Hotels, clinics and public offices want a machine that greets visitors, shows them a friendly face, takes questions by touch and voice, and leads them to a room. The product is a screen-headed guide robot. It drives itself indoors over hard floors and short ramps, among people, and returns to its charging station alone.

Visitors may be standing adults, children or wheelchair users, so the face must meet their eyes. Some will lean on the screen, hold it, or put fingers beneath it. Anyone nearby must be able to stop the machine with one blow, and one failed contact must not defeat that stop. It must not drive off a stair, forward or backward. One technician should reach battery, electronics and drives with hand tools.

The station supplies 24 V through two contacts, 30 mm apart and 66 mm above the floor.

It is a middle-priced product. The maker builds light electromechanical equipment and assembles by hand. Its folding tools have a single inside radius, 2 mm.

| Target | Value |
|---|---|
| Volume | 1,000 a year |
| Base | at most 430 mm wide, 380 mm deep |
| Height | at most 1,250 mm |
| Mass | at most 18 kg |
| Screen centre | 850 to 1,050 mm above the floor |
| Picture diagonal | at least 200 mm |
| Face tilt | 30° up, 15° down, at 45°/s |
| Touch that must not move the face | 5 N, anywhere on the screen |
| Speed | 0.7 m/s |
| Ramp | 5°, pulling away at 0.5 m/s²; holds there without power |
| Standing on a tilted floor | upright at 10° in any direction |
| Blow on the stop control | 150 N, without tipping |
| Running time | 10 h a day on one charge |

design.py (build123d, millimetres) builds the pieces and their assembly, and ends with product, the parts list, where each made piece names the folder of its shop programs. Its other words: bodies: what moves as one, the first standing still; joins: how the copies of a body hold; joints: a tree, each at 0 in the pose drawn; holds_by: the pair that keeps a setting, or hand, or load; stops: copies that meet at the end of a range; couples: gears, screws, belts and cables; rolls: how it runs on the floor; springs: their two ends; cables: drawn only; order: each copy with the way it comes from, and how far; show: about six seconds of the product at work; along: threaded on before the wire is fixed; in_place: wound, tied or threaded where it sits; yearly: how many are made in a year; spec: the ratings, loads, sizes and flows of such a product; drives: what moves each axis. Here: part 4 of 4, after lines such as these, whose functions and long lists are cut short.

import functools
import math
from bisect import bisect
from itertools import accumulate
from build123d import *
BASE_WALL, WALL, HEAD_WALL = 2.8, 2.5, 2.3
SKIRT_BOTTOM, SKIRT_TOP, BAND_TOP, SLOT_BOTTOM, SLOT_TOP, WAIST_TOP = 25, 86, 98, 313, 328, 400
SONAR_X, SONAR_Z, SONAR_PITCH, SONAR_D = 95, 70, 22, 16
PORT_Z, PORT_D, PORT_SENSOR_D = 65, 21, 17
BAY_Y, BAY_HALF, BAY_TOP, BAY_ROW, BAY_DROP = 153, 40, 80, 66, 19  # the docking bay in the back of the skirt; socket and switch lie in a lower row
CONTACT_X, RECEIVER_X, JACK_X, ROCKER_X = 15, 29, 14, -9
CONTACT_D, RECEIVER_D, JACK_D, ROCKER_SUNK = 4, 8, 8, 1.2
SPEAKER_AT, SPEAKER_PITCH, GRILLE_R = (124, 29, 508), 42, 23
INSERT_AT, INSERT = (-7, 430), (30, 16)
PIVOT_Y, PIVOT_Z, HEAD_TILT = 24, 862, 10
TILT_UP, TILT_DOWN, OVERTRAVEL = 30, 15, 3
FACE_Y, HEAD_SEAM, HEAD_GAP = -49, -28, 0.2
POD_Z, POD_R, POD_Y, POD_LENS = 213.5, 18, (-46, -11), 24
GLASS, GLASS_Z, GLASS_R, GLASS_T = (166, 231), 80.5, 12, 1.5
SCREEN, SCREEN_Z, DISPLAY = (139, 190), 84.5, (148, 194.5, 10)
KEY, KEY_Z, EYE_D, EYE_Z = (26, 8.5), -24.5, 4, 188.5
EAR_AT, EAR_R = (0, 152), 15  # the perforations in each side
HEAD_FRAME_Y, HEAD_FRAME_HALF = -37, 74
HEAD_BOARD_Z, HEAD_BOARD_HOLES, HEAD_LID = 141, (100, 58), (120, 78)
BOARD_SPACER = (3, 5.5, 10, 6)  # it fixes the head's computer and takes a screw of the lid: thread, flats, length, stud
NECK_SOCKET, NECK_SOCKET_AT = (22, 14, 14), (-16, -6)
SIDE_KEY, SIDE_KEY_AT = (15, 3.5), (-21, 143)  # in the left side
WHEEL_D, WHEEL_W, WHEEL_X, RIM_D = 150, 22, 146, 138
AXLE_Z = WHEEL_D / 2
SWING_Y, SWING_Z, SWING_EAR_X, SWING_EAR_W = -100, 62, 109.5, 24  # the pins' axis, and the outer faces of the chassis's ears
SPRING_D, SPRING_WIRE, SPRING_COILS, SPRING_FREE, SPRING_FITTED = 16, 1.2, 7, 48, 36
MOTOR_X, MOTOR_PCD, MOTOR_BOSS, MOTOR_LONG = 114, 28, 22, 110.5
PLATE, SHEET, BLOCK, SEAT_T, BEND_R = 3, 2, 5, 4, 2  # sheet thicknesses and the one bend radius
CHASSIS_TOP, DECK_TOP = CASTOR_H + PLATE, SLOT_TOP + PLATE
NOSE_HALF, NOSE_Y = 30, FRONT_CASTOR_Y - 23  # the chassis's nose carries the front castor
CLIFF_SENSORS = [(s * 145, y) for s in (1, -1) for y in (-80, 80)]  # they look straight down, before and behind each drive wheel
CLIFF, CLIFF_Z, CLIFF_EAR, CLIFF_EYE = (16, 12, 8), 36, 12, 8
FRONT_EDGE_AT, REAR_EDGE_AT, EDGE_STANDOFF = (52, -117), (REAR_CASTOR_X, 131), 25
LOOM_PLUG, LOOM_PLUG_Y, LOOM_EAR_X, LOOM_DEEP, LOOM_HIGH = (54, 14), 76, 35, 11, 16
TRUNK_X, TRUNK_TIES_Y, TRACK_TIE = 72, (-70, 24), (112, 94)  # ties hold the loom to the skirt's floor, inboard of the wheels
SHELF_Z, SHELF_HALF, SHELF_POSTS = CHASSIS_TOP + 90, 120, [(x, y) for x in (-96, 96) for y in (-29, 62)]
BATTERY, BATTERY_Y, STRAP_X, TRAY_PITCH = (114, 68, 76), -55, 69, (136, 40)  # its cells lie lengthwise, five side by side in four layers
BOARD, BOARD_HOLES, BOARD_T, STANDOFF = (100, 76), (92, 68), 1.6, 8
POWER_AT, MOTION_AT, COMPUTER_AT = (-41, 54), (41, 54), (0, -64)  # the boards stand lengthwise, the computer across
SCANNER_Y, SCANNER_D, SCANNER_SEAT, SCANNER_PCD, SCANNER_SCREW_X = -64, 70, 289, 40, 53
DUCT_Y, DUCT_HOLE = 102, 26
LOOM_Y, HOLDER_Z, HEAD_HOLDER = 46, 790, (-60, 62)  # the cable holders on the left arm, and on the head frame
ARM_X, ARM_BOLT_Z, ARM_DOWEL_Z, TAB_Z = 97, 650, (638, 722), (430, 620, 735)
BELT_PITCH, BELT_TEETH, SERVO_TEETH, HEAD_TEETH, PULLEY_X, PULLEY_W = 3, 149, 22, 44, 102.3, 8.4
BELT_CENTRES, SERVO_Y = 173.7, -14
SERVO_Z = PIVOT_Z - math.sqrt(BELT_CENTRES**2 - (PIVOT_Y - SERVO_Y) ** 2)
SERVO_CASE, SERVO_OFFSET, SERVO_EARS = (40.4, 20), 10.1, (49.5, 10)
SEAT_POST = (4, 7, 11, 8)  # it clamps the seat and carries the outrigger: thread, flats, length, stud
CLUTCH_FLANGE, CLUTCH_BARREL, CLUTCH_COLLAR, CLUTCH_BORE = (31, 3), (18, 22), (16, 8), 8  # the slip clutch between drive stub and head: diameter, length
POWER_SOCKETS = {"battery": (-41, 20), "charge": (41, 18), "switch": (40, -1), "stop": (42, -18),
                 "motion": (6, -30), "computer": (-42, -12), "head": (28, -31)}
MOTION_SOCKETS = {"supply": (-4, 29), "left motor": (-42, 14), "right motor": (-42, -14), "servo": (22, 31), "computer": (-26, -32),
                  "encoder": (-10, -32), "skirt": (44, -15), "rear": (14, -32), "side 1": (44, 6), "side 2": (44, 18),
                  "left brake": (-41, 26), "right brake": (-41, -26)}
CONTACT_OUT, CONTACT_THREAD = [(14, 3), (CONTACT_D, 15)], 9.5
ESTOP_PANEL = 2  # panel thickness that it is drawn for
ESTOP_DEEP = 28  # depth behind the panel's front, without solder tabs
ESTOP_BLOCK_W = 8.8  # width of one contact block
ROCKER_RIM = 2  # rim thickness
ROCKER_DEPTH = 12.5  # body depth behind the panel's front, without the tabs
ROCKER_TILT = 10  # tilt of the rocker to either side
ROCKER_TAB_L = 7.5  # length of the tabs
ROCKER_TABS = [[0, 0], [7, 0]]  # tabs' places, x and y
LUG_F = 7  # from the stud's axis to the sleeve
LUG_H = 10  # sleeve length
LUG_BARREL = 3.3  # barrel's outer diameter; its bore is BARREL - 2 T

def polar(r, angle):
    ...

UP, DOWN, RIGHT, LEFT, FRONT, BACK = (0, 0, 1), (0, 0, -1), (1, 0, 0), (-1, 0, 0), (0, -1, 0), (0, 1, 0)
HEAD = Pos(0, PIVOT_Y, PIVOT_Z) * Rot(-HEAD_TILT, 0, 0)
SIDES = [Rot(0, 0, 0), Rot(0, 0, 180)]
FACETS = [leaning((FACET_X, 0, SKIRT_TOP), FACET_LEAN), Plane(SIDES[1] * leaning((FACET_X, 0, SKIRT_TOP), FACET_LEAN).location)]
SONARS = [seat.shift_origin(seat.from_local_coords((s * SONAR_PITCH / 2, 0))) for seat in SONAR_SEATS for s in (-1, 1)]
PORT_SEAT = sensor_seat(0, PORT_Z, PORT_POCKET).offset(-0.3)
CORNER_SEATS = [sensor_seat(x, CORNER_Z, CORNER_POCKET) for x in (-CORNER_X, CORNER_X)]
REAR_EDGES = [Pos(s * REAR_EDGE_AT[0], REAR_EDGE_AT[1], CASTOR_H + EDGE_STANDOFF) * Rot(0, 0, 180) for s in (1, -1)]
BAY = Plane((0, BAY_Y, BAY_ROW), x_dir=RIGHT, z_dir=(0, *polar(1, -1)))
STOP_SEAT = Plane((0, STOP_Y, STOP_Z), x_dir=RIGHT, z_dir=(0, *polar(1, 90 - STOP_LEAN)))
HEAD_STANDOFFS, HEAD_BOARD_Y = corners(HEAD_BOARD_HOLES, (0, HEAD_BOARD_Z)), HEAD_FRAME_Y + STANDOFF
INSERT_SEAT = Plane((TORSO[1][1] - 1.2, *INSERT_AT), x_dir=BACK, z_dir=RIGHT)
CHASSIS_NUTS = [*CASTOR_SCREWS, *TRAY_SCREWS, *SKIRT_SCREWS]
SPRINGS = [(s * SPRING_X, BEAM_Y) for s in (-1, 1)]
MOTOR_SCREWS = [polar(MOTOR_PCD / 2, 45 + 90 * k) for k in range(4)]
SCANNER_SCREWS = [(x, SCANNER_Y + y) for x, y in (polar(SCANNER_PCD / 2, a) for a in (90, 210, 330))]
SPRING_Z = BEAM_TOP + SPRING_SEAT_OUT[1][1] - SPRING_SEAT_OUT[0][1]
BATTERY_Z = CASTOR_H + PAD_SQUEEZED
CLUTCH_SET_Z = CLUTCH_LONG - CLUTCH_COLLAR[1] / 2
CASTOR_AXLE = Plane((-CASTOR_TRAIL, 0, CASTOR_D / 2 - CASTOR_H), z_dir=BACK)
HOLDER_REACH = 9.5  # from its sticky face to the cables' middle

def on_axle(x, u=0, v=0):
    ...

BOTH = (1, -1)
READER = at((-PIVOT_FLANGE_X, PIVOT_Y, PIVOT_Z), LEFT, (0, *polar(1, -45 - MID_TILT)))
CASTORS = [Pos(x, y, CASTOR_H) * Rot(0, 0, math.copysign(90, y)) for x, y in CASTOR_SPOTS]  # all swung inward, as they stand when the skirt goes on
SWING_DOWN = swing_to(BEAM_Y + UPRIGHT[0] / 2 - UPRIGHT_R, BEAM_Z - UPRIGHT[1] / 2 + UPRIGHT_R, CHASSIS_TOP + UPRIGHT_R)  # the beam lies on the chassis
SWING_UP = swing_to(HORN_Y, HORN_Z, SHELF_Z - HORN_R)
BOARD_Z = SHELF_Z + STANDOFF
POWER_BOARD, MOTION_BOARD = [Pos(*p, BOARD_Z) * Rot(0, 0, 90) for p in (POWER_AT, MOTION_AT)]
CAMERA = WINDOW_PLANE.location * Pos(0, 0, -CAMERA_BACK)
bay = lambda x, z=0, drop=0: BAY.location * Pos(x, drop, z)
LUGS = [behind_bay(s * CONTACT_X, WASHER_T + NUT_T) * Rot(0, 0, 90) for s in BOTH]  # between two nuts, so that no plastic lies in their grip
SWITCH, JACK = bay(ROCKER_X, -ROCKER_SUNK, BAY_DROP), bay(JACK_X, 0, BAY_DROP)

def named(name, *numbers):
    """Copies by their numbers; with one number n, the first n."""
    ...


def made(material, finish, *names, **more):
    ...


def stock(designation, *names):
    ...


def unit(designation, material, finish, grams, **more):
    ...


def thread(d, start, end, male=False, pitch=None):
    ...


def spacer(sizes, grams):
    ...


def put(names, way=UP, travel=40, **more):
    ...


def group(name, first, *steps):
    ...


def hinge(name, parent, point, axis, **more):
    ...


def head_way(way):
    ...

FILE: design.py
def drive_unit(k, name):
    """The steps that build one drive unit and its wheel on the bench."""
    out, inward = (RIGHT, LEFT) if k == 1 else (LEFT, RIGHT)
    bearing = lambda n: put([f"Wheel bearing outer-{n}", f"Wheel bearing inner-{n}"], inward)
    beam = [put("Cross beam-1", inward), put(named("Beam screw", 2), out)] if k == 1 else []
    return [group(f"{name} axle", f"Axle housing-{k}", bearing(2 * k), bearing(2 * k - 1), put(f"Circlip-{k}", inward), put(f"Axle-{k}", inward, 60)),
            group(f"{name} wheel", f"Wheel hub-{k}", {"put": [f"Tyre-{k}"], "in_place": "poured"}),  # the tyre is injected over the hub in its mould
            group(f"{name} drive", f"Drive bracket-{k}", put([*named("Bracket nut", 4 * k - 3, 4 * k), f"Swing bush-{k}"], inward), put(named("Housing dowel", 2 * k - 1, 2 * k), out),
                  put([f"Gear motor-{k}", f"Motor shaft-{k}"], inward, 50), put(named("Motor screw", 4 * k - 3, 4 * k), out),
                  put(f"@{name} axle", out), put(named("Housing screw", 4 * k - 3, 4 * k), out), put(f"Axle set screw-{k}"), *beam)]


def mount_wheel(k, name):
    out = RIGHT if k == 1 else LEFT
    return [put(f"@{name} wheel", out, 50), put(f"Wheel washer-{k}", out), put(f"Wheel screw-{k}", out)]


def led(name, *moves):
    """A step of several straight moves, from its place outward."""
    return {"put": [name], "path": [[round(v, 2) for v in move] for move in moves]}


def flank(k, name):
    out, inward = (RIGHT, LEFT) if k == 1 else (LEFT, RIGHT)
    return group(f"{name} flank", f"{name.title()} side shell-1", put(f"Speaker-{k}", inward), put(named("Speaker screw", 4 * k - 3, 4 * k), inward), put(f"Side sensor-{k}", out))


CASTOR_NAMES = ("front", "right rear", "left rear")
castor = lambda k: [f"Castor {part}-{k}" for part in ("plate", "fork", "wheel")]
wheel_parts = lambda k: [f"{name}-{k}" for name in ("Motor shaft", "Axle", "Axle set screw", "Wheel hub", "Tyre", "Wheel washer", "Wheel screw")] + named("Wheel bearing inner", 2 * k - 1, 2 * k)
MOTOR = "planetary gear motor 36 mm, 12 V 2 A, 110 rpm, 1.5 N m, with spring-applied brake (12 V 3 W, 1.2 N m at the output) and two-channel encoder"
SERVO = "servo standard 60 g, digital, metal gears 250:1, potentiometer feedback, 6 V, 270 deg, 2.5 N m"
CASTOR = "swivel castor, top plate 40 x 48, 38 x 19 polyurethane, 20 kg"
STOP = "emergency stop button 16 mm, 30 mm head, twist release, 2 NC"
ROCKER = "rectangular rocker switch 21 x 15, cut-out 19.2 x 13, 1-pole, 10 A"
LUG = "crimp ring terminal M4, red, 0.5-1.5 mm2"
RECEIVER = "infrared beacon sensor 38 kHz, panel mount M8, 5 V"
SOCKET = "DC barrel socket, panel 5.5 x 2.5, M8, 24 V 5 A, with a break contact on the sleeve"
CLUTCH = "friction slip clutch, sealed, flanged, pilot 17 H7, bore 8, set to 1.8 N m"
ENCODER = "absolute magnetic ring encoder, off-axis, 3.3 V, analogue output"
CONNECTOR = "keyed blind-mate connector, 2 x 12 poles, 4.2 mm pitch, 9 A, floating 1.3 mm in its flanges"
WHITE, BLACK = "#f3f3f6 plastic", "#151517 plastic"
HEAD_OUT, HEAD_IN, STOP_WAY = head_way(BACK), head_way(FRONT), -STOP_SEAT.z_dir


def lead(d, *way, first="body", then="body", change=0):
    """A cable along straight runs with round bends. It moves with the first body, and from the corner of the change on with the other."""
    way = [Vector(p) for p in way]
    runs = [(b - a).normalized() for a, b in zip(way, way[1:])]
    mark = lambda k, point, run: [first if k < change else then, [round(v, 2) for v in point], [round(v, 3) for v in run]]
    through = [mark(0, way[0], runs[0])]
    for k, (before, after) in enumerate(zip(runs, runs[1:]), 1):
        back = BEND_DIAMETERS * d * math.tan(math.radians(before.get_angle(after) / 2))
        through += [mark(k, way[k] - before * back, before), mark(k, way[k] + after * back, after)]
    return {"d": d, "finish": "black rubber", "through": [*through, mark(len(way), way[-1], runs[-1])]}


BEND_DIAMETERS, PLUG_Z, LOOM_Z, SENSOR_LEAD_Z = 3.2, BOARD_Z + BOARD_T + 6, SKIRT_BOTTOM + BASE_WALL + HOLDER_REACH, CLIFF_Z + 5.5
place = lambda location, *point: (location * Pos(*point)).position
plug = lambda spot, z: [(spot.X, spot.Y, z), (spot.X, spot.Y, PLUG_Z)]  # down from the height z into a socket
power = lambda name, z: plug(place(POWER_BOARD, *POWER_SOCKETS[name]), z)
motion = lambda name, z: plug(place(MOTION_BOARD, *MOTION_SOCKETS[name]), z)
computer = lambda x, row, z: plug(Vector(x, COMPUTER_AT[1] + row * (BOARD[1] / 2 - 5)), z)
in_head = lambda *points: [place(HEAD, *p) for p in points]
head_socket = lambda x, row, y=-8: [(x, depth, HEAD_BOARD_Z + row * (HEAD_BOARD_HOLES[1] / 2 - 1)) for depth in (y, HEAD_BOARD_Y + 7)]
out_of = lambda seat, *depths: [place(seat.location, 0, 0, -depth) for depth in depths]
corner_lead = lambda seat, s: [*out_of(seat, 8, 17), Vector(s * 124, -122, SONAR_Z)]  # it passes before the nose of the drive bracket
port_lead = [place(PORT_SEAT.location, -x, 0, -7.5) for x in (PORT_SENSOR_D / 2, NOSE_HALF + 4)]  # it plugs into the barrel's side, and passes before the chassis's nose
sonar_leads = [out_of(seat, 12, 24) for seat in SONARS]
skirt_leads = [corner_lead(CORNER_SEATS[0], -1), *sonar_leads[:2], port_lead, *sonar_leads[2:], corner_lead(CORNER_SEATS[1], 1)]
shifted = lambda points, z, y=0: [Vector(p) + (0, y, z) for p in points]


def riser(socket, angle, r=6.5):
    """From a socket up through the duct in the scanner's slot, at this angle round its bore."""
    x, y = polar(r, angle)
    return [*socket[::-1], (x, DUCT_Y + y, 282), (x, DUCT_Y + y, 348)]


def through_grommet(angle, r=4.5):
    x, y = polar(r, angle)
    return [(x, LOOM_Y + y, 470), (x, LOOM_Y + y, 545)]


def into_head(angle, socket, y, mouth):
    """Behind the left upright, up the arm and through the hollow pivot, where it twists. Its small plug passes the liner and goes into the neck socket."""
    x, end = -ARM_X - PLATE - HOLDER_REACH, NECK_SOCKET_AT[0] + mouth
    way = [*riser(socket, angle), *through_grommet(180 - 26 * y), (-70, 54 + y, 655 + 2 * y), (x, 54 + y, 665 + 2 * y), (x, PIVOT_Y + y, 700), (x, PIVOT_Y + y, PIVOT_Z)]
    inside = in_head((end, y, 0), (end, HEAD_FRAME_Y + SHEET + NECK_SOCKET[2] - 1, NECK_SOCKET_AT[1]))
    return lead(3, *way, *inside, then="head tilt", change=len(way))


def from_neck(mouth, y, *rest):
    """Laid in the head on the bench, from the neck socket through its holder to the head's computer."""
    x, low = NECK_SOCKET_AT[0] + mouth, NECK_SOCKET_AT[1] + NECK_SOCKET[1] / 2
    held = [(x, -28, low), (x, -28, low + 12 + 2 * y), *((HEAD_HOLDER[0] - y, HEAD_FRAME_Y + SHEET + HOLDER_REACH, HEAD_HOLDER[1] + dz) for dz in (-22, 16 + 2 * y))]
    return 3, [*held, *rest]


def to_plug(d, x, face, *way):
    """A lead of the skirt, which ends in the front (-1) or the back (1) of the loom's plug."""
    return lead(d, *way, (x, LOOM_PLUG_Y + face * LOOM_PLUG[1] / 2, LOOM_Z))


def skirt_loom(s, sonar):
    """One side's leads on the skirt's floor. Two trunks run back through the ties, 60 inboard of the tyre; the leads of the wheel's cliff sensors leave away from it."""
    (edge_x, edge_y), (track_x, track_y), tie_y = FRONT_EDGE_AT, CLIFF_SENSORS[1], TRACK_TIE[1]
    floor = lambda *points: [(s * x, y, LOOM_Z) for x, y in points]
    track = lambda way: floor((track_x, way * (track_y + CLIFF[1] / 2)), (track_x, way * tie_y), (99, way * tie_y))
    inner, outer, behind = TRUNK_X - 1.7, TRUNK_X + 1.7, edge_y + CLIFF[1] / 2
    start, bend = [place(sonar.location, 0, -3.5, -depth) for depth in (12, 22.5)]
    return [lead(2, *track(-1), *((s * x, y, SENSOR_LEAD_Z) for x, y in ((82, -tie_y), (edge_x + 5, -tie_y), (edge_x + 5, behind)))),
            to_plug(3, s * 12, -1, (s * (edge_x - 4), behind, CLIFF_Z + 3), *floor((edge_x - 4, -90), (inner, -90), (inner, 46), (12, 46))),
            to_plug(3, s * 19, -1, start, bend, (bend.X, bend.Y, LOOM_Z), *floor((outer, -100), (outer, 51), (19, 51))),
            to_plug(2, s * 25, -1, *track(1), *floor((99, 61), (25, 61)))]


def from_bay(d, start):
    """From the bay's lower row, down under the chassis."""
    return to_plug(d, start.X, 1, start, (start.X, 122, start.Z), (start.X, 104, LOOM_Z))


def behind_shelf(d, start, behind, socket):
    """From the chassis up behind the shelf."""
    x, y, z = start
    return lead(d, start, (x, y, 85 + 4 * d), (behind, 134, 110 + 4 * d), (behind, 134, Vector(socket[0]).Z), *socket)


# Rails
#   VIN    24 V 3.5 A from the jack or the dock's contacts, each through its own diode; the controller sees either as DOCKED. A plug in the jack opens the jack's
#          break contact, with or without mains: that line, PLUGGED, bars driving, and DOCKED alone does not
#   VBAT   14.8 V, 16 Ah pack with protection, fuse and thermistor; board fuse 10 A. The BQ24610 charges it at 2.5 A up to 16.76 V, ends the charge,
#          and stops outside 0 to 45 deg C, with the robot on or off. What the robot draws meanwhile passes ahead of the shunt: a full charge takes 7.5 h
#   VSYS   behind the power switch, 10 A; feeds the rails below and, over a 2 A fuse, the head computer (0.6 A)
#   VMOT   behind a soft-start transistor that the stop button's first contact holds on, 8.5 A at the peak: wheel bridges, wheel brakes and the servo's converter
#   COIL   behind its second contact: holds the relay that connects the wheel motors. Dropped, it cuts them off and shorts their windings.
#          The controller reads both channels and does not start if they disagree
#   +5V    power board, 3 A: navigation computer, laser scanner, depth camera, loudspeakers
#   +6V    motion board, 3 A: tilt servo
#   +5V, +3V3   motion board, 1 A: controller, encoders and sensors; they stay on when the stop button is pressed. Cliff and edge sensors have one
#          resettable fuse, the ranging sensors and dock receivers another
#   A working day: asleep 9 W for 40%, awake 21 W for 40%, driving 30 W for 20%: 18 W, so 237 Wh last 13 h, and the 189 Wh of an aged pack 10 h
# Drivers and inputs
#   wheel motors and encoders: a DRV8871 (3.6 A) and a timer of the controller each, on the two motor cables; PWM keeps them at 12 V
#   wheel brakes: a transistor of the motion board lifts both, on the two brake cables, and holds them at 0.75 W each. At rest, on the stop button, switched off
#          or without the pack, their springs hold 1.2 N m a wheel; a 5 deg ramp takes 0.5
#   tilt servo: pulse output, on the servo cable; the head's own angle: analogue input, on the encoder cable; stop button: four cores of the stop cable
#   cliff, edge, port and corner sensors, sonars, dock receivers and the jack's contact: a core and an input each, through the loom's plug; the rear edge sensors
#          and the side sensors on cables of their own. A cliff or edge sensor's line is high only while it sees the floor, so a broken lead stops the robot
#   the edge sensors see the floor 45 before the front castor and 95 behind the rear ones. From 0.15 m/s, the limit in reverse and wherever camera and map don't both show clear floor,
#          a reading of 33 ms and the protective stop at 1 m/s2 take 16. For the first 100 forward after reversing or switching on,
#          the front castor may still point forward, only 19 from the floor seen: there the limit is 0.05 m/s, and the stop takes 3. Faster, up to 0.7 m/s and only forward, the depth camera watches the floor from 0.5 m ahead, and the stop takes 0.27 m
#   laser scanner, depth camera, loudspeakers and the head's data: navigation computer
#   display, cameras, keys, microphones and antennas: head computer
# Each line is a cable of several cores; the plugs on the boards and the spare length for taking off the back cover are not drawn
CABLES = [
    lead(4, (-30, -27, BATTERY_Z + BATTERY[2]), (-30, -10, 145), (-30, -10, 184), *power("battery", 184)),
    from_bay(3.5, place(SWITCH, ROCKER_TABS[1][0], 0, -ROCKER_DEPTH - ROCKER_TAB_L)),
    from_bay(2.5, place(JACK, 0, 0, -13)),
    *[to_plug(2, s * 21, 1, *(place(lug, out, 0, LUG_BARREL / 2) for out in (LUG_F + LUG_H, 26)), (s * 21, 112, BAY_ROW + 26), (s * 21, 112, LOOM_Z)) for s, lug in zip(BOTH, LUGS)],
    *[to_plug(2, s * 25, 1, place(bay(s * RECEIVER_X), 0, 0, -10), (s * 25, 120, BAY_ROW), (s * 25, 120, LOOM_Z)) for s in BOTH],
    *[lead(2, *shifted(skirt_leads[a], low), *shifted(skirt_leads[b], high)[::-1]) for a, low, b, high in ((0, 0, 1, -1.5), (1, 1.5, 2, 3.5), (3, 0, 2, 0.5), (5, 1.5, 4, 3.5), (6, 0, 5, -1.5))],
    *skirt_loom(1, SONARS[2]), *skirt_loom(-1, SONARS[1]),
    *[behind_shelf(d, (x, LOOM_PLUG_Y, CHASSIS_TOP + LOOM_HIGH), behind, socket)
      for d, x, behind, socket in ((3.5, -6, -40, power("switch", 176)), (3, -18, -54, power("charge", 184)), (5, 14, 56, motion("skirt", 178)))],
    *[behind_shelf(2, place(sensor, 0, 0, CLIFF[2]), behind, shifted(motion("rear", z), 0, y))
      for sensor, behind, z, y in zip(REAR_EDGES, (46, -8), (168, 190), (3, -3))],
    lead(3.5, *power("motion", 178)[::-1], *motion("supply", 178)),
    lead(3, *power("computer", 172)[::-1], *computer(-30, 1, 172)),
    lead(2.5, *motion("computer", 192)[::-1], *computer(30, 1, 192)),
    *[lead(3.5, place(side * on_axle(MOTOR_X), 23, 0, -103), place(side * on_axle(MOTOR_X), 36, 0, -103), (x, -12, 124), (x, -12, 174), *motion(name, 174), first="drive frame", change=2)
      for side, x, name in zip(SIDES, (55, 27), ("right motor", "left motor"))],
    *[lead(2, place(side * on_axle(MOTOR_X), 16, 0, -90), place(side * on_axle(MOTOR_X), out, 0, -90), (x, -12, out + 88), (x, -12, 166), *motion(name, 166), first="drive frame", change=2)
      for side, out, x, name in zip(SIDES, (27, 43), (66, 19), ("right brake", "left brake"))],
    lead(3.5, (0, SCANNER_Y - 30, SCANNER_SEAT), (0, SCANNER_Y - 30, 235), *computer(15, -1, 190)),
    lead(3.5, place(CAMERA, -15, 0, -17), place(CAMERA, -15, 0, -34), *computer(-15, -1, 190)),
    lead(3, *riser(motion("servo", 215), 0), *through_grommet(-45), (70, SERVO_Y, 620), (70, SERVO_Y, SERVO_Z - SERVO_OFFSET - SERVO_CASE[0] / 2)),
    lead(2, *riser(motion("encoder", 215), 0, 0), *through_grommet(0, 0), (-70, 60, 642), (-104.5, 60, 650), (-104.5, 37, 690), (-104.5, 37, 830), place(READER, 21.5, 0, 2.5)),
    lead(3, *riser(power("stop", 215), 135), *through_grommet(45), (3, 60, 712), *(place(STOP_SEAT.location, ESTOP_BLOCK_W / 2, 0, -ESTOP_DEEP - out) for out in (16, 0))),
    *[lead(2.5, *riser(computer(x, 1, 215), angle), (s * 8, 60, 368), (s * 70, 58, 462), (s * 114.5, 58, 462), (s * 114.5, SPEAKER_AT[1], 462), (s * 114.5, SPEAKER_AT[1], SPEAKER_AT[2] - 16))
      for s, x, angle in ((1, 15, -45), (-1, 0, -90))],
    *[lead(2, *riser(motion(name, 200), angle), (s * 25, 100, 375), (s * 40, 75, 390), (s * 60, *INSERT_AT), (s * (INSERT_SEAT.origin.X - 8), *INSERT_AT)) for s, name, angle in ((1, "side 1", 45), (-1, "side 2", 90))],
    into_head(180, power("head", 215), 1.7, 5),
    into_head(-135, computer(-15, 1, 215), -1.7, -5),

    *[lead(d, *in_head(*way), then="head tilt") for d, way in (
        from_neck(-5, 1.7, (-38, -12, 94), (-38, 10, 116), *head_socket(-15, 1, 10)),
        from_neck(5, -1.7, (-35, -19, 80), *head_socket(-15, -1, -6)),
        (1, [(0, FACE_Y + GLASS_T + DISPLAY[2], 82), (0, -12, 82), *head_socket(0, -1, -12)]),
        (1.5, [(0, FACE_Y + GLASS_T + 4, KEY_Z), (0, -26, KEY_Z), (15, -20, 80), *head_socket(15, -1, -12)]),
        (1.2, [(-85.5, -19.5, SIDE_KEY_AT[1]), (-80, -19.5, SIDE_KEY_AT[1]), (-62, -6, 138), *head_socket(18, -1, -6)]),
        (1.5, [(0, FACE_Y + GLASS_T + 6, EYE_Z), (0, -12, EYE_Z), *head_socket(0, 1, -12)]),
        (1.5, [(0, POD_Y[0] + HEAD_WALL + 12, POD_Z - 3), (0, -25, POD_Z - 3), (0, -25, 194), (15, -8, 180), *head_socket(15, 1)]),
        *[(1.5, [(s * 84.5, *EAR_AT), (s * 60, *EAR_AT), *head_socket(s * 30, 1)]) for s in BOTH],
        *[(1.2, [(s * 88.8, -19, 105), (s * 78, -19, 105), (s * 56, -3, 126), *head_socket(s * 30, -1, -3)]) for s in BOTH])],
]

product = {
    "name": "Screen-headed guide robot",
    "yearly": 1000,
    "pieces": {
        **made("ABS", WHITE, "Bell", "Right wheel cover", "Left wheel cover", "Waist ring", "Right side shell", "Left side shell", "Back cover", "Service hatch", "Head front", "Head back", "Head lid", "Neck lid"),
        **made("ABS", BLACK, "Skirt", "Yoke cover"),
        **made("ABS", "#1d1d20 plastic", "Chest panel"),
        **made("PC", "#060607 plastic", "Lip", "Depth window"),
        **made("SAN", "#060607 plastic", "Slot window"),
        **made("acrylic", "#0b0b0c plastic", "Screen bezel"),
        **made("PA6-GF30", "dark grey plastic", "Wheel hub"),
        **made("TPU", "black rubber", "Tyre"),
        **made("steel DC01", "black paint", "Lower deck"),
        **made("mild steel S235", "black paint", "Upper deck"),
        **made("steel DC01", "zinc steel", "Chassis", "Battery tray", "Battery strap", "Shelf"),
        **made("mild steel S235", "zinc steel", "Arm plate"),
        **made("aluminium 5052-H32", "aluminium", "Drive bracket", "Scanner bracket", "Lower bulkhead", "Upper bulkhead", "Servo seat", "Outrigger", "Head frame"),
        **made("aluminium 6063-T6", "aluminium", "Upright", "Cross beam"),
        **made("aluminium 6061-T6", "aluminium", "Axle housing", "Pivot housing", "Head hub"),
        **made("free-cutting steel 11SMnPb30", "zinc steel", "Pillar"),
        **made("free-cutting steel 11SMnPb30", "blackened steel", "Slot post"),
        **made("stainless steel 303", "stainless steel", "Axle", "Drive stub", "Hollow stub", "Swing pin"),
        **made("acetal (POM)", "black plastic", "Cable duct", "Pivot liner", "Spring seat"),
        **made("brass C360", "nickel", "Charge contact", threads=[thread(CONTACT_D, (0, 0, CONTACT_OUT[1][1]), (0, 0, CONTACT_OUT[1][1] - CONTACT_THREAD), True)]),
        **made("spring steel", "steel", "Drive spring"),
        **made("felt", "grey felt", "Felt ring"),
        **made("foam", "black foam", "Battery pad"),
        **made("FR4", "green", "Power board", "Motion board"),
        # Every machine screw and set screw without a lock nut goes in with medium thread-locker, which has no piece here
        **stock("ISO10642 M3x5", "Pivot screw"),
        **stock("ISO7380 M3x5", "Loom screw"),
        **stock("ISO7380 M3x6", "Board screw", "Scanner screw", "Servo screw", "Pulley screw", "Reader screw"),
        **stock("ISO7380 M3x8", "Hub screw", "Lid screw", "Neck screw", "Sensor screw"),
        **stock("ISO7380 M3x10", "Motor screw"),
        **stock("ISO7380 M3x12", "Clutch screw"),
        **stock("ISO7380 M4x6", "Scanner bracket screw"),
        **stock("ISO7380 M4x8", "Shelf screw", "Front castor screw", "Rear castor screw", "Strap screw", "Tray screw", "Skirt screw", "Hatch screw", "Waist screw", "Back screw"),
        **stock("ISO7380 M4x10", "Post screw", "Outrigger screw"),
        **stock("ISO7380 M4x12", "Housing screw"),
        **stock("ISO7380 M4x30", "Bulkhead bolt", "Arm bolt"),
        **stock("ISO7380 M5x8", "Swing screw"),
        **stock("ISO7380 M5x10", "Wheel screw"),
        **stock("ISO7380 M5x12", "Upright screw"),
        **stock("ISO7380 M5x16", "Pillar screw", "Beam screw"),
        **stock("ISO7380 M5x30", "Deck screw"),
        **stock("TAPPING 2.9x9.5", "Cover screw", "Camera screw", "Frame screw", "Head screw", "Speaker screw", "Cliff screw", "Plug screw"),
        **stock("TAPPING 3.5x9.5", "Shell screw", "Yoke screw"),
        **stock("TAPPING 3.5x13", "Bell screw", "Panel screw"),
        **stock("ISO4026 M3x12", "Pulley set screw"),
        **stock("ISO4026 M4x6", "Axle set screw", "Clutch set screw"),
        **stock("ISO4026 M4x8", "Hub set screw"),
        **stock("ISO4032 M4", "Contact nut"),
        **stock("ISO7089 M4", "Contact washer", "Seat washer"),
        **stock("ISO10511 M4", "Lock nut"),
        **stock("CLINCH M4", "Chassis nut", "Strap nut", "Hatch nut", "Bracket nut", "Scanner nut", "Waist nut", "Back nut"),
        **stock("STANDOFF M3x8", "Shelf standoff", "Head standoff"),
        **stock(f"STANDOFF M3x{EDGE_STANDOFF}", "Sensor standoff"),
        **stock("BEARING 6800", "Pulley bearing outer", "Pulley bearing inner"),
        **stock("BEARING 6001", "Wheel bearing outer", "Wheel bearing inner"),
        **stock("BEARING 6802", "Pivot bearing outer", "Pivot bearing inner"),
        "Stop pin": unit("hardened dowel pin 4 m6 x 16, steel, ISO 8734", "bearing steel 100Cr6, hardened", "steel", 1.6),
        "Housing dowel": unit("hardened dowel pin 3 m6 x 8, steel, ISO 8734", "bearing steel 100Cr6, hardened", "steel", 0.45),
        "Arm dowel": unit("hardened dowel pin 4 m6 x 22, steel, ISO 8734", "bearing steel 100Cr6, hardened", "steel", 2.2),
        "Shelf post": unit("hexagon spacer M4 x 90, 7 across flats, female both ends", "steel", "zinc steel", 28,
                           threads=[thread(4, (0, 0, a), (0, 0, b)) for a, b in ((0, 10), (SHELF_Z - CHASSIS_TOP, SHELF_Z - CHASSIS_TOP - 10))]),
        "Seat post": spacer(SEAT_POST, 3.6),
        "Computer spacer": spacer(BOARD_SPACER, 2),
        "Circlip": unit("bore circlip DIN 472 28 x 1.2", "spring steel", "black steel", 1.8, flexible=True),
        **{name: unit("large washer ISO 7093 M5", "steel", "zinc steel", 1.5) for name in ("Wheel washer", "Swing washer")},
        "Swing bush": unit("flanged sintered bush 8 x 12 x 8, flange 16 x 2", "sintered bronze SINT-A50, oil-soaked", "bronze", 4.5),
        "Grommet": unit("rubber grommet for a 25 mm hole, 25 x 19, 2 mm panel", "rubber", "black rubber", 2.99, flexible=True),
        "Ring terminal": unit(LUG, "copper, tinned", "tin", 0.56),
        "Terminal sleeve": unit(LUG, "pvc", "red plastic", 0.08),
        "Gear motor": unit(MOTOR, "steel and zinc", "steel", 430, threads=[thread(3, (*p, 0), (*p, -7)) for p in MOTOR_SCREWS]),
        "Motor shaft": unit(MOTOR, "steel C45", "steel", 11),
        "Castor plate": unit(CASTOR, "zinc steel", "zinc steel", 40),
        "Castor fork": unit(CASTOR, "zinc steel", "zinc steel", 36),
        "Castor wheel": unit(CASTOR, "polyurethane", "black rubber", 22),
        "Servo case": unit(SERVO, "pa6, glass-filled", "black plastic", 59),
        "Servo output": unit(SERVO, "brass", "brass", 1.5, threads=[thread(3, (0, 0, 15.4), (0, 0, 9.4))]),
        "Servo pulley": unit(f"timing pulley GT3 3 mm, {SERVO_TEETH} teeth, 6 mm belt, 25-tooth servo spline, hub 10", "aluminium 6061", "aluminium", 7),
        "Head pulley": unit(f"timing pulley GT3 3 mm, {HEAD_TEETH} teeth, 6 mm belt, bore 12, no hub", "aluminium 6061", "aluminium", 27,
                            threads=[thread(3, (6, 0, PULLEY_W / 2), (19, 0, PULLEY_W / 2))]),
        "Clutch housing": unit(CLUTCH, "steel", "black steel", 33),
        "Clutch hub": unit(CLUTCH, "steel", "steel", 23, threads=[thread(4, (CLUTCH_BORE / 2, 0, CLUTCH_SET_Z), (CLUTCH_COLLAR[0] / 2, 0, CLUTCH_SET_Z))]),
        "Encoder ring": unit(ENCODER, "ferrite", "black plastic", 1.3),
        "Encoder reader": unit(ENCODER, "FR4", "dark green plastic", 1),
        "Loom socket": unit(CONNECTOR, "pa66", "white plastic", 15),
        "Loom plug": unit(CONNECTOR, "pa66", "white plastic", 15),
        "Neck socket": unit("self-adhesive junction with two keyed sockets, 2 poles at 2 mm and 4 poles at 1 mm", "pa66", "white plastic", 3),
        "Belt": unit(f"timing belt GT3 3 mm, 6 wide, working pull 120 N, endless, {BELT_TEETH * BELT_PITCH} long, {BELT_TEETH} teeth", "rubber", "black rubber", 7, flexible=True),
        "Battery": unit("lithium-ion battery pack 14.8 V 16 Ah, 4S5P 18650, with protection board, 15 A fuse and thermistor", "cells in plastic", "blue plastic", 1150),
        "Navigation computer": unit("single-board computer 5 V 6 W with heat sink, USB, Ethernet and 2 x 3 W audio amplifier", "FR4 and aluminium", "dark green plastic", 130),
        "Head computer": unit("tablet-class single-board computer 9 to 18 V 5 W with heat sink, Wi-Fi and 4G", "FR4 and aluminium", "dark green plastic", 110),
        "Laser scanner": unit("360 deg laser scanner, enclosed, class 1, 25 m, USB 5 V 2 W", "PC", "black plastic", 190,
                              threads=[thread(3, (x, y - SCANNER_Y, 0), (x, y - SCANNER_Y, 6)) for x, y in SCANNER_SCREWS]),
        "Depth camera": unit("stereo depth camera module, USB 5 V 1.5 W", "aluminium and glass", "#3a3b40 plastic", 65),
        "Sonar": unit("ultrasonic ranging sensor 40 kHz, 5 V, one 3.3 V line for trigger and echo", "aluminium", "#6a6b70 paint", 5),
        "Sonar sleeve": unit("rubber sleeve for a 13 mm sensor, 16 mm hole", "rubber", "black rubber", 1),
        "Port sleeve": unit("rubber sleeve for a 17 mm sensor, 21 mm hole", "rubber", "black rubber", 2),
        "Lead sleeve": unit("rubber lead-through 9 x 5, for 2 mm sheet", "rubber", "black rubber", 0.4, flexible=True),
        "Slot grommet": unit("oval rubber grommet for a 66 x 20 slot, 2 mm panel", "rubber", "black rubber", 3, flexible=True),
        **{name: unit("self-adhesive cable tie mount 19 x 19, with its tie", "pa66", "white plastic", 1) for name in ("Cable holder", "Loom tie")},
        "Port sensor": unit("infrared ranging sensor, 17 mm barrel, 5 V, analogue output 0 to 3 V", "PC", "#0a0a0b plastic", 5),
        "Cliff sensor": unit("infrared time-of-flight cliff sensor 5 V, 3.3 V switching output", "PC", "black plastic", 3),
        "Edge sensor": unit("infrared time-of-flight cliff sensor 5 V, eye at 45 deg, 3.3 V switching output", "PC", "black plastic", 3),
        "Corner sensor": unit("infrared ranging sensor, 6 mm barrel, 5 V, analogue output 0 to 3 V", "PC", "#0a0a0b plastic", 0.5),
        "Dock receiver": unit(RECEIVER, "PC", "#0a0a0b plastic", 1, threads=[thread(RECEIVER_D, (0, 0, 0), (0, 0, -10), True, 1)]),
        "Receiver nut": unit(RECEIVER, "pa6", "black plastic", 0.1, threads=[thread(RECEIVER_D, (0, 0, 0), (0, 0, 2), pitch=1)]),
        "Side sensor": unit("infrared presence sensor 5 V", "PC", "#0a0a0b plastic", 4),
        "Charge socket": unit(SOCKET, "brass, nickel-plated", "nickel", 3, threads=[thread(JACK_D, (0, 0, 0), (0, 0, -8), True, 1)]),
        "Socket nut": unit(SOCKET, "brass, nickel-plated", "nickel", 0.6, threads=[thread(JACK_D, (0, 0, 0), (0, 0, 2), pitch=1)]),
        "Power switch": unit(ROCKER, "pa66", "black plastic", 3),
        "Switch rocker": unit(ROCKER, "pa66", "black plastic", 1),
        "Stop button": unit(STOP, "pa6", "black plastic", 5, threads=[thread(16, (0, 0, -9.5), (0, 0, -0.5), True, 1)]),
        "Stop head": unit(STOP, "pa6", "red plastic", 6),
        "Stop nut": unit(STOP, "pa6", "grey plastic", 1.5, threads=[thread(16, (0, 0, -ESTOP_PANEL - 3.9), (0, 0, -ESTOP_PANEL), pitch=1)]),
        "Stop contacts": unit(STOP, "pa6", "grey plastic", 5),
        "Speaker": unit("full-range loudspeaker 52 x 52 x 22, 4 ohm, 3 W, with foam gasket", "zinc steel", "black steel", 85),
        "Touch display": unit("touch display module, 139 x 190 active, with backlight driver, 5 V 2.5 W", "glass", "#2a80ea plastic", 340),
        "Home key": unit("capacitive touch key module 3.3 V", "PC", "#55565a plastic", 2),
        "Side key": unit("side key with its switch, 3.3 V", "PC", WHITE, 0.8),
        "Bezel camera": unit("camera module 2 MP, 3.3 V", "PC", "#2c2d32 plastic", 1),
        "Top camera": unit("wide-angle camera module, USB 5 V 1 W", "aluminium and glass", "#111113 plastic", 14),
        "Microphone": unit("electret microphone capsule 9.7 x 4.5, -44 dB", "aluminium", "aluminium", 0.7),
        "Antenna": unit("self-adhesive film antenna 44 x 10, Wi-Fi and 4G", "polyimide", "black plastic", 0.5),
    },
    "bodies": {
        "body": ["Chassis-1"],
        "drive frame": [copy for name, count in {
            "Drive bracket": 2, "Swing bush": 2, "Bracket nut": 8, "Housing dowel": 4, "Cross beam": 1, "Beam screw": 4, "Spring seat": 2, "Gear motor": 2, "Motor screw": 8,
            "Axle housing": 2, "Housing screw": 8, "Wheel bearing outer": 4, "Circlip": 2}.items() for copy in named(name, count)],
        "right wheel": wheel_parts(1),
        "left wheel": wheel_parts(2),
        **{f"{name} {body}": [f"Castor {part}-{k}"] for k, name in enumerate(CASTOR_NAMES, 1) for body, part in (("swivel", "fork"), ("roller", "wheel"))},
        "servo": ["Servo output-1", "Servo pulley-1", "Pulley screw-1", "Pulley bearing inner-1"],
        "stop button": ["Stop head-1"],
        "power switch": ["Switch rocker-1"],
        "head tilt": ["Cable holder-2"] + [copy for name, count in {
            "Head frame": 1, "Head front": 1, "Head back": 1, "Screen bezel": 1, "Touch display": 1, "Home key": 1, "Bezel camera": 1, "Top camera": 1,
            "Head computer": 1, "Computer spacer": 4, "Head standoff": 6, "Head lid": 1, "Lid screw": 4, "Neck lid": 1, "Neck screw": 2, "Neck socket": 1, "Side key": 1, "Frame screw": 4, "Head screw": 4, "Microphone": 2, "Antenna": 2,
            "Head hub": 2, "Hub screw": 4, "Hub set screw": 1, "Clutch housing": 1, "Clutch hub": 1, "Clutch set screw": 1, "Clutch screw": 4, "Encoder ring": 1, "Felt ring": 2, "Drive stub": 1, "Hollow stub": 1, "Pivot bearing inner": 2,
            "Pivot liner": 1, "Lead sleeve": 2, "Stop pin": 2, "Head pulley": 1, "Pulley set screw": 1}.items() for copy in named(name, count)],
    },
    # Shaft seats of the bearings (k5), the wheel bearings' bores (K7) and the swing bushes (r7 in H7) are drawn at their nominal sizes; a shoulder, clip or flange locates each
    # Clinch nuts and standoffs are pressed in until the sheet flows into their groove; "glue" is adhesive tape, except on cameras, microphones, corner sensors and the encoder's ring
    "joins": [
        *[[f"Wheel bearing {ring}-{n}", f"{seat}-{(n + 1) // 2}", "press"] for n in range(1, 5) for ring, seat in (("outer", "Axle housing"), ("inner", "Axle"))],
        *[[f"{a}-{k}", f"{b}-{k}", how] for k in (1, 2) for a, b, how in (("Tyre", "Wheel hub", "overmould"), ("Pivot bearing outer", "Pivot housing", "press"), ("Felt ring", "Head hub", "glue"), ("Stop pin", "Head hub", "press"), ("Swing bush", "Drive bracket", "press"))],
        *[[f"{dowel}-{n}", f"{seat}-{(n + 1) // 2}", "press"] for n in range(1, 5) for dowel, seat in (("Housing dowel", "Drive bracket"), ("Arm dowel", "Upright"))],
        *[[f"Sonar-{k}", f"Sonar sleeve-{k}", "press"] for k in range(1, 5)],
        *[[copy, seat, how] for copies, seat, how in (
            (["Pivot bearing inner-1"], "Drive stub-1", "press"), (["Pivot bearing inner-2"], "Hollow stub-1", "press"),
            (["Pulley bearing outer-1"], "Outrigger-1", "press"), (["Pulley bearing inner-1"], "Servo pulley-1", "press"),
            (named("Chassis nut", len(CHASSIS_NUTS)) + named("Sensor standoff", 4), "Chassis-1", "press"), (named("Strap nut", 2), "Battery strap-1", "press"),
            (named("Shelf standoff", 12) + named("Hatch nut", 2), "Shelf-1", "press"), (named("Head standoff", 6), "Head frame-1", "press"),
            (named("Bracket nut", 4), "Drive bracket-1", "press"), (named("Bracket nut", 5, 8), "Drive bracket-2", "press"),
            (named("Scanner nut", 2), "Lower deck-1", "press"), (named("Waist nut", 4), "Upper deck-1", "press"),
            (named("Back nut", 2), "Lower bulkhead-1", "press"), (named("Back nut", 3, 4), "Upper bulkhead-1", "press"),
            ([*named("Sonar sleeve", 4), "Port sleeve-1"], "Skirt-1", "press"), (["Port sensor-1"], "Port sleeve-1", "press"), (["Power switch-1"], "Skirt-1", "snap"),
            (["Battery pad-1"], "Battery strap-1", "glue"), (["Battery pad-2"], "Battery tray-1", "glue"), (["Depth window-1"], "Bell-1", "glue"),
            (["Cable holder-1"], "Arm plate-2", "glue"), (["Cable holder-2", "Neck socket-1"], "Head frame-1", "glue"), (["Encoder ring-1"], "Hollow stub-1", "glue"), (named("Corner sensor", 2) + named("Loom tie", 8), "Skirt-1", "glue"),
            (["Side sensor-1"], "Right side shell-1", "glue"), (["Side sensor-2"], "Left side shell-1", "glue"),
            (["Screen bezel-1", "Top camera-1"], "Head front-1", "glue"), (["Touch display-1", "Home key-1", "Bezel camera-1"], "Screen bezel-1", "glue"),
            ([*named("Microphone", 2), *named("Antenna", 2), "Side key-1"], "Head back-1", "glue")) for copy in copies],
    ],
    "joints": [
        hinge("drive frame", "body", (0, SWING_Y, SWING_Z), RIGHT, range=[SWING_DOWN, SWING_UP], lifted=True),  # it hangs lowest when the robot is lifted
        hinge("right wheel", "drive frame", (WHEEL_X, 0, AXLE_Z), RIGHT),
        hinge("left wheel", "drive frame", (-WHEEL_X, 0, AXLE_Z), RIGHT),
        # The controller's range; the stop pins meet their slots 3 deg beyond each end
        hinge("head tilt", "body", (0, PIVOT_Y, PIVOT_Z), LEFT, range=[-TILT_DOWN - HEAD_TILT, TILT_UP - HEAD_TILT]),
        hinge("servo", "body", (PULLEY_X, SERVO_Y, SERVO_Z), LEFT),
        *[joint for name, p in zip(CASTOR_NAMES, CASTORS)
          for joint in (hinge(f"{name} swivel", "body", p.position, UP), hinge(f"{name} roller", f"{name} swivel", place(p, *CASTOR_AXLE.origin), RIGHT))],
        {"name": "stop button", "type": "slide", "on": "body", "moves": "stop button", "at": list(STOP_SEAT.origin), "axis": list(STOP_WAY), "range": [0, 4],
         "holds_by": ["Stop head-1", "Stop button-1"]},
        hinge("power switch", "body", (SWITCH * Pos(0, 0, ROCKER_RIM / 2)).position, Plane(SWITCH).y_dir, range=[0, 2 * ROCKER_TILT], holds_by=["Switch rocker-1", "Power switch-1"]),
    ],
    "stops": [{"joint": "drive frame", "at": SWING_DOWN, "between": ["Cross beam-1", "Chassis-1"]},
              {"joint": "drive frame", "at": SWING_UP, "between": ["Drive bracket-1", "Shelf-1"]}],
    "springs": [{"copy": f"Drive spring-{k}", "from": ["drive frame", [*p, SPRING_Z]], "to": ["body", [*p, SPRING_Z + SPRING_FITTED]]} for k, p in enumerate(SPRINGS, 1)],
    "couples": [{"follows": "servo", "drive": "head tilt", "between": ["Servo pulley-1", "Head pulley-1"], "belt": "Belt-1"}],
    # On the pulley's radius of 21 the weight pulls 24 N in the belt, a touch 71 and a slip 95, of the 120 that it may carry; the outrigger shares that with the servo's bearing.
    # The encoder reads the head behind the clutch, and the controller slips it back against a stop pin.
    # Without power, gears and felt only damp the head: if it looks down, it sinks onto its stop pins.
    "drives": [*[{"joint": f"{name} wheel", "by": [f"Gear motor-{k}", f"Motor shaft-{k}"], "rated": 1.5, "peak": 2.7, "speed": 660, "brake": True} for k, name in ((1, "right"), (2, "left"))],
               {"joint": "head tilt", "by": ["Servo case-1", "Servo output-1"], "rated": 1.5, "peak": 2, "speed": 45}],
    "rolls": {"along": FRONT, "wheels": [["right wheel", "Tyre-1"], ["left wheel", "Tyre-2"], *([f"{name} roller", f"Castor wheel-{k}"] for k, name in enumerate(CASTOR_NAMES, 1))]},
    "cables": CABLES,
    # Service: with all three castors swung inward the skirt comes off downward and unplugs itself, and the battery drops out on its tray. The hatch opens on the
    # boards and the fuse, the lids on the head's computer and its two plugs, the right side shell on servo and belt. The pillars' four screws free the whole running gear.
    "order": [
        {"put": ["Chassis-1"]}, put(named("Chassis nut", len(CHASSIS_NUTS))), put(named("Sensor standoff", 4), DOWN),
        put("Swing pin-1", RIGHT), put("Swing washer-1", LEFT), put("Swing screw-1", LEFT), put("Swing pin-2", LEFT), put("Swing washer-2", RIGHT), put("Swing screw-2", RIGHT),
        *drive_unit(1, "right"), *drive_unit(2, "left"),
        put("@right drive", RIGHT, 250), put("@left drive", LEFT, 130), put(named("Beam screw", 3, 4), LEFT), *mount_wheel(1, "right"), *mount_wheel(2, "left"),
        put(castor(2), DOWN), put(castor(3), DOWN), put(named("Rear castor screw", 8), DOWN),
        put(["Loom socket-1", *named("Edge sensor", 3, 4)]), put(named("Loom screw", 2) + named("Sensor screw", 4)),
        put(named("Pillar", 4)), put(named("Pillar screw", 4), DOWN), put(named("Shelf post", 4)), put(named("Post screw", 4), DOWN),
        put(named("Spring seat", 2)), put(named("Drive spring", 2)), put(named("Spring seat", 3, 4)),
        group("strap", "Battery strap-1", put(named("Strap nut", 2)), put("Battery pad-1", DOWN, 90)), put("@strap", UP, 100), put(named("Strap screw", 2), DOWN),
        group("shelf", "Shelf-1", put(named("Shelf standoff", 12), DOWN), put(named("Hatch nut", 2), FRONT), put(named("Slot grommet", 2)), put(["Power board-1", "Motion board-1", "Navigation computer-1"]), put(named("Board screw", 12))),
        put("@shelf", UP, 200), put(named("Shelf screw", 4)),
        group("depth camera", "Depth window-1", put("Depth camera-1", BACK), put(named("Camera screw", 2), BACK)),
        group("bell", "Bell-1", put("Right wheel cover-1", FACETS[0].z_dir), put(named("Cover screw", 3), -FACETS[0].z_dir),
              put("Left wheel cover-1", FACETS[1].z_dir), put(named("Cover screw", 4, 6), -FACETS[1].z_dir), put("@depth camera", BACK, 60)),
        put("@bell", UP, 260),
        group("scanner", "Scanner bracket-1", put("Laser scanner-1"), put(named("Scanner screw", 3), DOWN)),
        group("lower deck", "Lower deck-1", put(named("Scanner nut", 2)), put("@scanner", DOWN), put(named("Scanner bracket screw", 2), DOWN)),
        put("@lower deck", UP, 50), put("Slot window-1"), put(named("Bell screw", 4)), put([*named("Slot post", 4), "Cable duct-1"]),
        group("right upright", "Upright-1", put(named("Arm dowel", 2), RIGHT)), group("left upright", "Upright-2", put(named("Arm dowel", 3, 4), LEFT)),
        group("column", "Upper deck-1", put(named("Waist nut", 4), DOWN), put("@right upright"), put("@left upright"), put(named("Upright screw", 4), DOWN)),
        put("@column"), put(named("Deck screw", 4), UP, 50), put("Waist ring-1", UP, 440), put(named("Waist screw", 4), UP, 90),
        group("lower bulkhead", "Lower bulkhead-1", put(named("Back nut", 2), FRONT), put("Grommet-1")),
        group("upper bulkhead", "Upper bulkhead-1", put(named("Back nut", 3, 4), FRONT)),
        put("@lower bulkhead", UP, 310), put(named("Bulkhead bolt", 2), RIGHT), put(named("Bulkhead bolt", 3, 4), LEFT),
        put(named("Lock nut", 2), LEFT), put(named("Lock nut", 6, 7), RIGHT), put("@upper bulkhead", UP, 80),
        group("servo", "Servo seat-1", put(["Servo case-1", "Servo output-1"], LEFT), put(named("Servo screw", 4), LEFT)),
        group("driven arm", "Arm plate-1", put("@servo", LEFT), put(named("Seat washer", 2), RIGHT), put(named("Seat post", 2), RIGHT), put("Servo pulley-1", RIGHT), put("Pulley screw-1", RIGHT)),
        put("@driven arm", RIGHT, 60), put(named("Arm bolt", 3), RIGHT), put(named("Lock nut", 3, 5), LEFT),
        put("Arm plate-2", LEFT), put(named("Arm bolt", 4, 6), LEFT), put(named("Lock nut", 8, 10), RIGHT), put("Cable holder-1", LEFT),
        put("Yoke cover-1", UP, 170), put(named("Yoke screw", 4), DOWN),
        group("right hub", "Head hub-1", put("Stop pin-1", RIGHT), put("Felt ring-1", RIGHT)), group("left hub", "Head hub-2", put("Stop pin-2", LEFT), put("Felt ring-2", LEFT)),
        group("head frame", "Head frame-1", put(named("Head standoff", 6), HEAD_IN), put(named("Lead sleeve", 2), HEAD_IN), put("@left hub", LEFT), put(named("Hub screw", 4), RIGHT),
              put("@right hub", RIGHT), put(["Clutch housing-1", "Clutch hub-1"], LEFT), put(named("Clutch screw", 4), LEFT), put(["Cable holder-2", "Neck socket-1"], HEAD_OUT),
              put("Head computer-1", HEAD_OUT), put(named("Computer spacer", 4), HEAD_OUT)),
        group("head back", "Head back-1", put(["Microphone-1", "Antenna-1"], LEFT), put(["Microphone-2", "Antenna-2", "Side key-1"], RIGHT)),
        group("head", "Head front-1", put("Screen bezel-1", HEAD_IN), put(["Touch display-1", "Home key-1", "Bezel camera-1", "Top camera-1"], HEAD_OUT),
              put("@head frame", HEAD_OUT), put(named("Frame screw", 4), HEAD_OUT), put("@head back", HEAD_OUT, 80), put(named("Head screw", 4), HEAD_OUT, 80)),
        put("@head", UP, 130),
        group("driven pivot", "Pivot housing-1", put(["Pivot bearing outer-1", "Pivot bearing inner-1"], RIGHT), put("Drive stub-1", RIGHT, 60)),
        group("hollow pivot", "Pivot housing-2", put(["Pivot bearing outer-2", "Pivot bearing inner-2"], LEFT), put("Hollow stub-1", LEFT), put("Encoder ring-1", LEFT), put("Pivot liner-1", RIGHT)),
        put("@driven pivot", RIGHT, 70), put(named("Pivot screw", 4), RIGHT), put("Head pulley-1", RIGHT), put("Pulley set screw-1", HEAD_OUT),
        put("@hollow pivot", LEFT, 50), put("Encoder reader-1", LEFT), put(named("Pivot screw", 5, 6) + named("Reader screw", 2), LEFT),
        put(["Hub set screw-1", "Clutch set screw-1"], HEAD_OUT), led("Neck lid-1", HEAD_OUT * 5, (0, 70, 8)), put(named("Neck screw", 2), HEAD_OUT, 70),
        {"put": ["Belt-1"], "in_place": "wound"},  # the endless belt is slipped over both pulleys with the servo's seat slid up, then tensioned
        group("outrigger", "Outrigger-1", put(["Pulley bearing outer-1", "Pulley bearing inner-1"], RIGHT)), put("@outrigger", RIGHT), put(named("Outrigger screw", 2), RIGHT),
        flank(1, "right"), flank(2, "left"), put("@right flank", RIGHT, 150), put("@left flank", LEFT, 150), put(named("Shell screw", 6), BACK),
        put("Lip-1", FRONT, 60), put("Chest panel-1", FRONT, 60), put(named("Panel screw", 6), BACK),
        group("back cover", "Back cover-1", put(["Stop button-1", "Stop head-1"], -STOP_WAY), led("Stop nut-1", STOP_WAY * 9, (0, -60, 0)), led("Stop contacts-1", STOP_WAY * 3, (0, -60, 0))),
        put("@back cover", BACK, 70), put(named("Back screw", 4), BACK),
        put("Head lid-1", HEAD_OUT, 80), put(named("Lid screw", 4), HEAD_OUT, 80),
        group("battery", "Battery tray-1", put("Battery pad-2"), put("Battery-1")), put("@battery", DOWN, 140), put(named("Tray screw", 4), DOWN),
        put(castor(1), DOWN), put(named("Front castor screw", 4), DOWN),
        group("skirt", "Skirt-1", *[put(f"{name}-{k}", seat.z_dir) for k, seat in enumerate(SONARS, 1) for name in ("Sonar sleeve", "Sonar")],
              put("Port sleeve-1", PORT_SEAT.z_dir), put("Port sensor-1", PORT_SEAT.z_dir), *[put(f"Corner sensor-{k}", seat.z_dir) for k, seat in enumerate(CORNER_SEATS, 1)],
              put([*named("Cliff sensor", 4), *named("Edge sensor", 2), "Loom plug-1", *named("Loom tie", 8)], UP, 15), put(named("Cliff screw", 8) + named("Plug screw", 2), UP, 15),
              put([*named("Dock receiver", 2), *named("Charge contact", 2), "Charge socket-1"], BAY.z_dir), put(["Power switch-1", "Switch rocker-1"], BAY.z_dir),
              put(named("Contact washer", 2), -BAY.z_dir), put([*named("Contact nut", 2), *named("Receiver nut", 2), "Socket nut-1"], -BAY.z_dir),
              *[put([f"Ring terminal-{k}", f"Terminal sleeve-{k}"], -BAY.z_dir) for k in (1, 2)], put(named("Contact nut", 3, 4), -BAY.z_dir)),
        put("@skirt", DOWN, 110), put(named("Skirt screw", 4), DOWN, 60),
        put("Service hatch-1", BACK, 70), put(named("Hatch screw", 2), BACK, 60),
    ],
    "show": [{"move": {"power switch": 20}, "seconds": 0.2}, {"light": True, "seconds": 0.3}, {"move": {"roll": 450}, "seconds": 1.8}, {"move": {"head tilt": 20}, "seconds": 0.8}, {"move": {"head tilt": -25}, "seconds": 1.1},
             {"move": {"head tilt": 0}, "seconds": 0.6}, {"move": {"roll": 0}, "seconds": 1.6}],
    "spec": {"size": [388, None, 1100], "grams": 15200, "volts": 14.8, "watts": 18, "run_hours": 10,
             "loads": [{"on": "Head front-1", "newtons": 5, "way": BACK, "at": list((HEAD * Pos(0, FACE_Y, 196)).position)},
                       {"on": "Stop button-1", "newtons": 150, "way": list(STOP_WAY)}]},
}
